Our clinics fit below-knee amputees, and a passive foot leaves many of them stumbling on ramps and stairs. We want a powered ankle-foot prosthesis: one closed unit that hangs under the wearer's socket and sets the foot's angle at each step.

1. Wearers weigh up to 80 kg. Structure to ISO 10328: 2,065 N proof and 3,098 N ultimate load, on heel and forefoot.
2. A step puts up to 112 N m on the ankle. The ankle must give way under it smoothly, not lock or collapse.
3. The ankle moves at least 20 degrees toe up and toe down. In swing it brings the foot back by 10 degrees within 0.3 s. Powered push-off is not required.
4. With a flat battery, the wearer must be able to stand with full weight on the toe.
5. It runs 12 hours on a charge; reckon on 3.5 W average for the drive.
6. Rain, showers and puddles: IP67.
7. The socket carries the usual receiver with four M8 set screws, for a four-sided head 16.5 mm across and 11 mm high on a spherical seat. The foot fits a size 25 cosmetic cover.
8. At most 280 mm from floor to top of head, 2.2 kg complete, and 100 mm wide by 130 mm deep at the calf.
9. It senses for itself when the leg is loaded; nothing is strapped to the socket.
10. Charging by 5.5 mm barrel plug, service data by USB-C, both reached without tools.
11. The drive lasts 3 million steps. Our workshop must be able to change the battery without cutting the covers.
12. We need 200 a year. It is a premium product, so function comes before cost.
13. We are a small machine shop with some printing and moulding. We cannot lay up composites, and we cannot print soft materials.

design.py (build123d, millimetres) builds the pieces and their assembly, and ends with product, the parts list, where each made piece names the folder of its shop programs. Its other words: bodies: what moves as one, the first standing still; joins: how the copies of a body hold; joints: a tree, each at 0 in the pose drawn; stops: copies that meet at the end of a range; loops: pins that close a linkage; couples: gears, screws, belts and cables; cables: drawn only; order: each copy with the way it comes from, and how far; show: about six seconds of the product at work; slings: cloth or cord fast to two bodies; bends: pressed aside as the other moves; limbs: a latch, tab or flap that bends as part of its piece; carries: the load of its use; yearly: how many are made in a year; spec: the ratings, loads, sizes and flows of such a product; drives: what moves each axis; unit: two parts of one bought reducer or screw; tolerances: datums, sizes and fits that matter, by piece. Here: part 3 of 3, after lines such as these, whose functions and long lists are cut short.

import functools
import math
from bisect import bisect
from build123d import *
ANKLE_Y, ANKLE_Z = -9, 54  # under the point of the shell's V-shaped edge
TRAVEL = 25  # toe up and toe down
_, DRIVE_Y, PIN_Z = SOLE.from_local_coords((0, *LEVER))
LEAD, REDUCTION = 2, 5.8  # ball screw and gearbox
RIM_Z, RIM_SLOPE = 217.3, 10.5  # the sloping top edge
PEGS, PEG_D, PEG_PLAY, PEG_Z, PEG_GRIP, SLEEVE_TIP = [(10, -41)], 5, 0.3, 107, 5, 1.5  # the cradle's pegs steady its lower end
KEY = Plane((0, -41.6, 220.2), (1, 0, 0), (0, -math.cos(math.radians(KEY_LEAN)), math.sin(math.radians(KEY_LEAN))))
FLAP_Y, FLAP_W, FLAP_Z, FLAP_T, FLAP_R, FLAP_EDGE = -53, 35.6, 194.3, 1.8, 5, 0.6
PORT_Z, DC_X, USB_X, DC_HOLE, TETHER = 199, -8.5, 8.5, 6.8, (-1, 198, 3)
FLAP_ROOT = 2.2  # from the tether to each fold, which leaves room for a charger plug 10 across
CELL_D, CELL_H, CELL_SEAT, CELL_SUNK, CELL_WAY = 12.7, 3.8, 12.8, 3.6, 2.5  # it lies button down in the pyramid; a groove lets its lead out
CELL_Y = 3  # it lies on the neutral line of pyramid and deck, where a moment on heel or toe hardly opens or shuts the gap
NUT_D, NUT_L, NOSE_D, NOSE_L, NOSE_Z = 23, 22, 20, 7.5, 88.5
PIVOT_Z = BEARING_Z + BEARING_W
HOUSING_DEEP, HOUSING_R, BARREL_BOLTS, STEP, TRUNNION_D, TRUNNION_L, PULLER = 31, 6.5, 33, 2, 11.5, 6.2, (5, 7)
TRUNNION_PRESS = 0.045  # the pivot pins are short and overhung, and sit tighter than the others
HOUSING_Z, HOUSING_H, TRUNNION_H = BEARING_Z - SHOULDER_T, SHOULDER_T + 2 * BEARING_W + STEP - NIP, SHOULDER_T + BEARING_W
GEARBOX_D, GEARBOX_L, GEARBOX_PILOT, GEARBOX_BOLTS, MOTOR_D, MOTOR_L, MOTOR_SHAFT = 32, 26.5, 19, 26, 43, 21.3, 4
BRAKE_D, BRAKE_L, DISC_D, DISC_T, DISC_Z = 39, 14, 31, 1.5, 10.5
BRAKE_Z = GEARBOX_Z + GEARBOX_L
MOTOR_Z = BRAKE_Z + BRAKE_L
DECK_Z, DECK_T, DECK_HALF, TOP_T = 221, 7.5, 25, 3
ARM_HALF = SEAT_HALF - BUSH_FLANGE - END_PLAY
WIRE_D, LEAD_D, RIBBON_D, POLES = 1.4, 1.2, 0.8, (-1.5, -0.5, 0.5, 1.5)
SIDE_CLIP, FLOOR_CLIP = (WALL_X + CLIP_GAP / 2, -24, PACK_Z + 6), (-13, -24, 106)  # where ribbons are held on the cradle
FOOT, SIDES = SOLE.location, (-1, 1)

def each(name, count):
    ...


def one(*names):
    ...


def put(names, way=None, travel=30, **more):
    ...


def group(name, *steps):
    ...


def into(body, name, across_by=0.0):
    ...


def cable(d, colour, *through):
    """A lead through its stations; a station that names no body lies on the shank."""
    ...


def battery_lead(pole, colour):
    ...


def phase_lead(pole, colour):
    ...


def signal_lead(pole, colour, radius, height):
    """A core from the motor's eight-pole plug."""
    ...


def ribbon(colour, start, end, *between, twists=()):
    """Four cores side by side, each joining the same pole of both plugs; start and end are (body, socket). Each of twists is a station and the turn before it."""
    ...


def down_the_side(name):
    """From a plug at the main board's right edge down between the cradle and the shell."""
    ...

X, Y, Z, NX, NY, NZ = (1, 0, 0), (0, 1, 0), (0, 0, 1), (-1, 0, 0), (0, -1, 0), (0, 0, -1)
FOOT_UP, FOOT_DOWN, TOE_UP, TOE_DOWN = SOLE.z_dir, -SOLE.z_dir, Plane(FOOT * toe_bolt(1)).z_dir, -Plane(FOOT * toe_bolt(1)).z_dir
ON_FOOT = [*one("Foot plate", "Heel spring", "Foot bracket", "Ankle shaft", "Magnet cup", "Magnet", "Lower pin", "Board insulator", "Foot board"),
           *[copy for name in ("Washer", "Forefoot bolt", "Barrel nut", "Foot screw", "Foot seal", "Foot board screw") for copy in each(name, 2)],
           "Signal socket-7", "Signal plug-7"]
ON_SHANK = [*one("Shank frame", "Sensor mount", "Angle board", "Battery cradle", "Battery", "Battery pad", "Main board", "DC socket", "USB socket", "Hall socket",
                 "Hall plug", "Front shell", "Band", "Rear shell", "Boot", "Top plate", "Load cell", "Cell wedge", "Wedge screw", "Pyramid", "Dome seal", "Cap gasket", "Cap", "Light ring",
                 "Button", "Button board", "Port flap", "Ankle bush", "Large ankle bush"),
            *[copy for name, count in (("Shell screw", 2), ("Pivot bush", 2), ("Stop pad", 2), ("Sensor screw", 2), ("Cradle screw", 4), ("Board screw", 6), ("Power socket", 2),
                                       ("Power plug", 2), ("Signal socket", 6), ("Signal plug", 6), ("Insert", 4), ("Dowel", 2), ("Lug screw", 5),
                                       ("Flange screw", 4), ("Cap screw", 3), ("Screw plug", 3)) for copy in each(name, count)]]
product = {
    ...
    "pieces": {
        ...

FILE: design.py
        **{name: {"bought": standard, "finish": "stainless steel"} for name, standard in (
            ("Forefoot bolt", "ISO4017 M6x12"), ("Foot screw", "ISO10642 M8x20"), ("Flange screw", "ISO10642 M5x12"), ("Lug screw", "ISO10642 M3x8"), ("Shell screw", "ISO10642 M3x30"),
            ("Barrel screw", "ISO4762 M3x25"), ("Gearbox screw", "ISO7380 M3x8"), ("Cap screw", "ISO4762 M3x6"), ("Sensor screw", "ISO4762 M2x8"),
            ("Foot board screw", "ISO4762 M2x4"), ("Cradle screw", "ISO7380 M3x8"), ("Board screw", "TAPPING 2.2x5.5"), ("Wedge screw", "ISO4026 M3x20"),
            ("Locknut", "ISO4035 M10x1"), ("Dowel", "ISO2338 3x8"))},  # the locknut is its fine-pitch twin, ISO 8675
        "Magnet": {"bought": "disc magnet 6 x 2.5, N35, diametrically magnetised", "material": "neodymium", "finish": "nickel", "grams": 0.53},
        "Insert": {"bought": "INSERT M3x4"}, "Dome seal": {"bought": "ORING 39x1.5"}, "Foot seal": {"bought": "ORING 9x1.5"},
    },
    "bodies": {
        "foot": ON_FOOT,
        "shank": ON_SHANK,
        "drive": [*one("Pivot housing", "Gearbox mount", "Gearbox", "Brake body", "Motor stator"), *each("Pivot pin", 2), *each("Outer ring", 2),
                  *each("Barrel screw", 4), *each("Gearbox screw", 4)],
        "screw": [*one("Ball screw", "Locknut", "Gearbox shaft"), *each("Inner ring", 2)],
        "rotor": one("Motor rotor", "Brake disc"),
        "nut": one("Ball nut", "Nut sleeve", "Eye bush"),
    },
    # Every thread in metal, the locknut's and the ball nut's too, is put together with medium thread locker
    "joins": [
        *[[copy, "Shank frame-1", "press"] for copy in one("Ankle bush", "Large ankle bush") + each("Pivot bush", 2) + each("Dowel", 2)],
        *[[copy, "Pivot housing-1", "press"] for copy in each("Pivot pin", 2)], ["Eye bush-1", "Nut sleeve-1", "press"],
        *[[copy, "Foot bracket-1", "press"] for copy in one("Ankle shaft", "Lower pin")],
        ["Cap-1", "Front shell-1", "snap"], ["Cap gasket-1", "Front shell-1", "glue"],  # the foam is self-adhesive
        *[[copy, "Shank frame-1", "glue"] for copy in each("Stop pad", 2)], ["Magnet cup-1", "Ankle shaft-1", "glue"], ["Magnet-1", "Magnet cup-1", "glue"],
        *[[copy, shell, "press"] for copy, shell in zip(each("Insert", 4), one("Front shell") * 2 + one("Rear shell") * 2)],  # knurled, and melted in with a hot tip
        *[[copy, "Cap-1", "press"] for copy in each("Screw plug", 3)], ["Port flap-1", "Front shell-1", "snap"], ["Light ring-1", "Cap-1", "glue"],
        # polyurethane sealant in the laps and round the collar
        ["Band-1", "Front shell-1", "glue"], ["Rear shell-1", "Band-1", "glue"], ["Boot-1", "Band-1", "glue"], ["Boot-1", "Rear shell-1", "glue"],
        ["Boot-1", "Foot plate-1", "glue"],  # bedded in that sealant, but held by the foot screws, which squeeze its hem by a fifth under the bracket
        ["Battery pad-1", "Battery-1", "glue"], ["Load cell-1", "Pyramid-1", "glue"],  # round its rim only
        *[[copy, "Main board-1", "solder"] for copy in one("DC socket", "USB socket", "Hall socket") + each("Power socket", 2) + each("Signal socket", 4)],
        ["Signal socket-5", "Button board-1", "solder"], ["Signal socket-6", "Angle board-1", "solder"], ["Signal socket-7", "Foot board-1", "solder"],
    ],
    "tolerances": {"Pivot housing": {"features": [{"at": [side * (ARM_HALF - TRUNNION_L / 2), 0, TRUNNION_H], "size": "H6"} for side in SIDES]},
                   "Pivot pin": {"features": [{"at": [(TRUNNION_D + TRUNNION_PRESS) / 2, 0, -TRUNNION_L / 2], "size": "js5"}]}},
    "joints": [
        {"name": "ankle", "type": "hinge", "on": "foot", "moves": "shank", "at": [0, ANKLE_Y, ANKLE_Z], "axis": X, "range": [-TRAVEL, TRAVEL]},
        {"name": "swing", "type": "hinge", "on": "shank", "moves": "drive", "at": [0, DRIVE_Y, PIVOT_Z], "axis": X, "range": [-3.1, 0.3]},
        {"name": "stroke", "type": "slide", "on": "drive", "moves": "nut", "at": [0, DRIVE_Y, NOSE_Z], "axis": NZ, "range": [-14.8, 14]},
        {"name": "screw", "type": "hinge", "on": "drive", "moves": "screw", "at": [0, DRIVE_Y, PIVOT_Z], "axis": Z},
        {"name": "rotor", "type": "hinge", "on": "drive", "moves": "rotor", "at": [0, DRIVE_Y, MOTOR_Z], "axis": Z},
    ],
    "loops": [{"between": ["nut", "foot"], "at": [0, DRIVE_Y, PIN_Z], "axis": X}],
    "couples": [{"follows": "screw", "drive": "stroke", "ratio": 360 / LEAD, "between": ["Ball screw-1", "Ball nut-1"], "unit": True},
                {"follows": "rotor", "drive": "screw", "ratio": REDUCTION, "between": ["Motor rotor-1", "Gearbox shaft-1"], "unit": True}],
    "stops": [{"joint": "ankle", "at": way * TRAVEL, "between": ["Shank frame-1", "Foot bracket-1"]} for way in SIDES],
    "bends": [[copy, "Foot bracket-1"] for copy in each("Stop pad", 2)],
    # Each half of the flap folds back over the other, to let a plug in
    "limbs": [{"name": name, "of": "Port flap-1", "box": [[min(root, end), FLAP_Y - 1, FLAP_Z - 1], [max(root, end), FLAP_Y + 7, RIM_Z]], "at": [root, FLAP_Y, PORT_Z], "axis": axis, "range": [0, 170]}
              for name, root, end, axis in (("charger flap", TETHER[0] - FLAP_ROOT, -FLAP_W, Z), ("USB flap", TETHER[0] + FLAP_ROOT, FLAP_W, NZ))],
    "slings": [["Boot-1", "shank", "foot"]],  # a bellows, whose folds have length to spare at both stops
    # 83 mN m x 5.8 x 0.9 through the 2 mm lead x 0.9 is 1.22 kN, on a lever of 33.7 mm that shortens to 32.5 at 10 degrees toe up and 29.5 at 25.
    # The peak of 6 A drives with 100, 97 and 87 N m there. 4,600 r/min at 21.6 V is 26 mm/s: swing brings the foot back from 10 degrees in 0.25 s.
    # It sets the foot's angle and damps; the push-off is what the carbon leaves give back. In stance the wearer drives the screw back and the motor brakes,
    # fully from 10 degrees on the level and 20 on stairs, so that the stops are not met in gait. A step of an 80 kg wearer asks 112 N m, 3.5 kN.
    # Without current the brake holds 0.3 x 614 = 184 N m, and 161 at 25 degrees; the wearer on the toe asks 124. Beyond that it slips and the ankle goes to its stop,
    # so that the screw bears 6.8 kN at most, against a static limit of 14 kN and the bearing's 7.9.
    "drives": [{"joint": "ankle", "by": ["Motor stator-1", "Motor rotor-1"], "rated": 36, "peak": 87, "speed": 44, "brake": True}],
    # Rails: pack, 21.6 V (25.2 full), 6 A at the peak behind a slow 6.3 A fuse, by the red and black leads; the white one is its thermistor. The charger's 25.2 V, 1 A,
    #   enters at the DC socket through a diode. 3.3 V, 0.2 A, from the step-down converter on the main board, feeds the controller, the sensors, the vibrator and the ring.
    # Motor: a gate driver and six 60 V transistors, a two-way shunt in each leg, three leads of 0.5 mm2. Three more transistors short the windings when the ankle
    #   is off, the controller hangs, the pack is gone or the rail passes 27 V: a damper of 420 N m s a radian.
    # Brake: a 60 V transistor and a diode, two cores of the motor's plug; 0.6 A lifts it and 1.4 W keeps it off. It is lifted only while the wearer walks, and closes
    #   after 1 s at rest and on any loss of power, so that standing takes no current. With a low pack or a winding over 100 C a vibrator on the main board warns, the next swing
    #   parks the foot level, and the brake closes: the wearer walks on as on a passive foot.
    # Hall sensors and winding thermistor: timer and analogue inputs, six cores. Load cell: bridge amplifier, its own four-core lead.
    # Ankle angle, 12 bits, and foot inertial unit: I2C, a four-way ribbon each. The shank's inertial unit is on the main board.
    # Button and light ring: four-way ribbon; the button's latch cuts 3.3 V and the gate driver without the controller, and leaves 0.1 mA on the pack.
    "cables": [
        *[battery_lead(pole, colour) for pole, colour in ((-3, "red"), (-1, "black"), (1, "white"))],
        *[phase_lead(pole, colour) for pole, colour in ((-1, "red"), (1, "yellow"), (3, "blue"))],
        *[signal_lead(pole - 3.5, "grey", (BRAKE_D + MOTOR_D) / 4, MOTOR_Z) for pole in range(6)],
        *[signal_lead(pole, colour, (GEARBOX_D + BRAKE_D) / 4, BRAKE_Z) for pole, colour in ((2.5, "red"), (3.5, "black"))],
        cable(LEAD_D, "black", ((0, CELL_Y - CELL_D / 2, DECK_Z + 1.5), NY), ((0, -15, DECK_Z + 1.5), NY), ((3.5, -24, DECK_Z + 1.5), NY), ((3.5, -28, DECK_Z - 2.5), NZ),
              ((3.5, -28, DECK_Z - 8), NZ), into("shank", "cell")),
        *ribbon("grey", ("shank", "on key"), ("shank", "button"), ((20, -37, 208), X), ((27, -29, 208), Y), ((21.5, -20.5, 207), NX), ((14, -27.5, 206), NY), twists=[(2, 30), (3, 30), (4, 30)]),
        *ribbon("blue", ("shank", "angle"), ("shank", "on angle"), *down_the_side("angle"), ((27.5, -15, 96), (-0.28, 0.25, -1))),
        *ribbon("green", ("shank", "foot"), ("foot", "on foot"), *down_the_side("foot"), ((25, -28, 108), NX), ((8, -26, 107), NX), (FLOOR_CLIP, NX),
                ((-24, -18, 92), (0, 0.3, -1)), ((-24, -12, 70), (0, 0.2, -1)), twists=[(6, 90), (7, 90)]),
    ],
    # Each plug is listed with its socket, but goes in with its lead once both ends are in place: the button's with the cap, all others before the covers
    "order": [
        put("Shank frame"), put("Large ankle bush", X, 9), put("Ankle bush", NX, 9), put("Pivot bush-1", X, 8), put("Pivot bush-2", NX, 8), put(each("Dowel", 2), Z),
        put(each("Stop pad", 2), NZ),
        group("gearhead", put("Gearbox mount"), put(["Gearbox", "Gearbox shaft", "Brake body", "Brake disc", "Motor stator", "Motor rotor"], Z), put(each("Gearbox screw", 4), NZ)),
        group("sleeve", put("Nut sleeve"), put("Eye bush", X)),
        group("drive", put("Pivot housing"), put(["Ball screw", "Ball nut"], NZ, 40), put(["Inner ring-1", "Outer ring-1"], Z), put(["Inner ring-2", "Outer ring-2"], Z),
              put("Locknut", Z), put("@gearhead", Z), put(each("Barrel screw", 4), NZ, 40), put("@sleeve", NZ, 40)),
        put("@drive", Y, 50), put("Pivot pin-1", NX), put("Pivot pin-2", X),
        group("foot sensor", put("Foot board"), put(["Signal socket-7", "Signal plug-7"], FOOT_UP)),
        group("bracket", put("Foot bracket"), put("Board insulator", FOOT_UP), put("@foot sensor", FOOT_UP), put(each("Foot board screw", 2), FOOT_UP)),
        put("@bracket", NZ, 50),
        group("shaft", put("Ankle shaft"), put("Magnet cup", X), put("Magnet", X)),
        put("@shaft", NX, 50), put("Lower pin", X, 40),
        group("angle sensor", put("Angle board"), put(["Signal socket-6", "Signal plug-6"], X)),
        put("Sensor mount", X), put("@angle sensor", X), put(each("Sensor screw", 2), X),
        group("controller", put("Main board"), put(["DC socket", "USB socket"], Z), put(["Hall socket", "Hall plug"], Z),
              *[put([f"{kind} socket-{k}", f"{kind} plug-{k}"], Z if k < 3 else NZ) for kind, count in (("Power", 2), ("Signal", 4)) for k in range(1, count + 1)]),
        group("supply", put("Battery cradle"), put("Battery", Y, 50), put("Battery pad", Y), put("@controller", Z), put(each("Board screw", 4), Z)),
        put("@supply", NY, 60), put(each("Cradle screw", 2), NX), put(["Cradle screw-3", "Cradle screw-4"], X),
        put("Top plate", Z), put(each("Lug screw", 3), Z), put("Cell wedge", Z),
        group("adapter", put("Pyramid"), put("Dome seal", Z), put("Load cell", NZ)),
        put("@adapter", Z), put(each("Flange screw", 4), Z), put("Wedge screw", NY),
        group("calf", put("Rear shell"), put(["Insert-3", "Insert-4"], Z, 8)),
        group("cover", put("Front shell"), put(each("Insert", 2), Z), put("Band", (0, 0.86, -0.51), 140), put("@calf", (0, 0.9, -0.44), 140), put("Boot", NZ, 80)),
        put("@cover", NZ, 220, turn={"at": [0, DRIVE_Y, PEG_Z + PEG_GRIP / 2], "axis": X, "angle": SLEEVE_TIP}),
        put(["Lug screw-4", "Lug screw-5", *each("Shell screw", 2)], Z, 40), put("Port flap", NY), put("Cap gasket", Z, 50),
        group("switch", put("Button board"), put(["Signal socket-5", "Signal plug-5"], -KEY.z_dir)),
        group("lid", put("Cap"), put("Light ring", -KEY.z_dir), put("Button", -KEY.z_dir), put("@switch", -KEY.z_dir), put(["Board screw-5", "Board screw-6"], -KEY.z_dir)),
        put("@lid", Z, 50), put(each("Cap screw", 3), Z), put(each("Screw plug", 3), Z),
        put(each("Foot seal", 2), FOOT_DOWN), put("Foot plate", FOOT_DOWN), put(each("Foot screw", 2), FOOT_DOWN), put("Heel spring", TOE_DOWN), put(each("Barrel nut", 2), TOE_DOWN),
        put(each("Washer", 2), TOE_UP), put(each("Forefoot bolt", 2), TOE_UP),
    ],
    "show": [{"light": True, "seconds": 0.4}, {"move": {"ankle": -10}, "seconds": 0.6}, {"move": {"ankle": 15}, "seconds": 1.1}, {"move": {"ankle": -TRAVEL}, "seconds": 1.4},
             {"move": {"ankle": TRAVEL}, "seconds": 1.7}, {"move": {"ankle": 0}, "seconds": 0.9}],
    "carries": [{"on": ["Pyramid-1"], "newtons": 1000}],
    "spec": {"grams": 1750, "volts": 21.6, "watts": 3.5, "run_hours": 12, "ip": 67,
             "loads": [{"on": "Pyramid-1", "newtons": 2065, "way": NZ}, {"joint": "ankle", "newton_metres": 112}]},
}
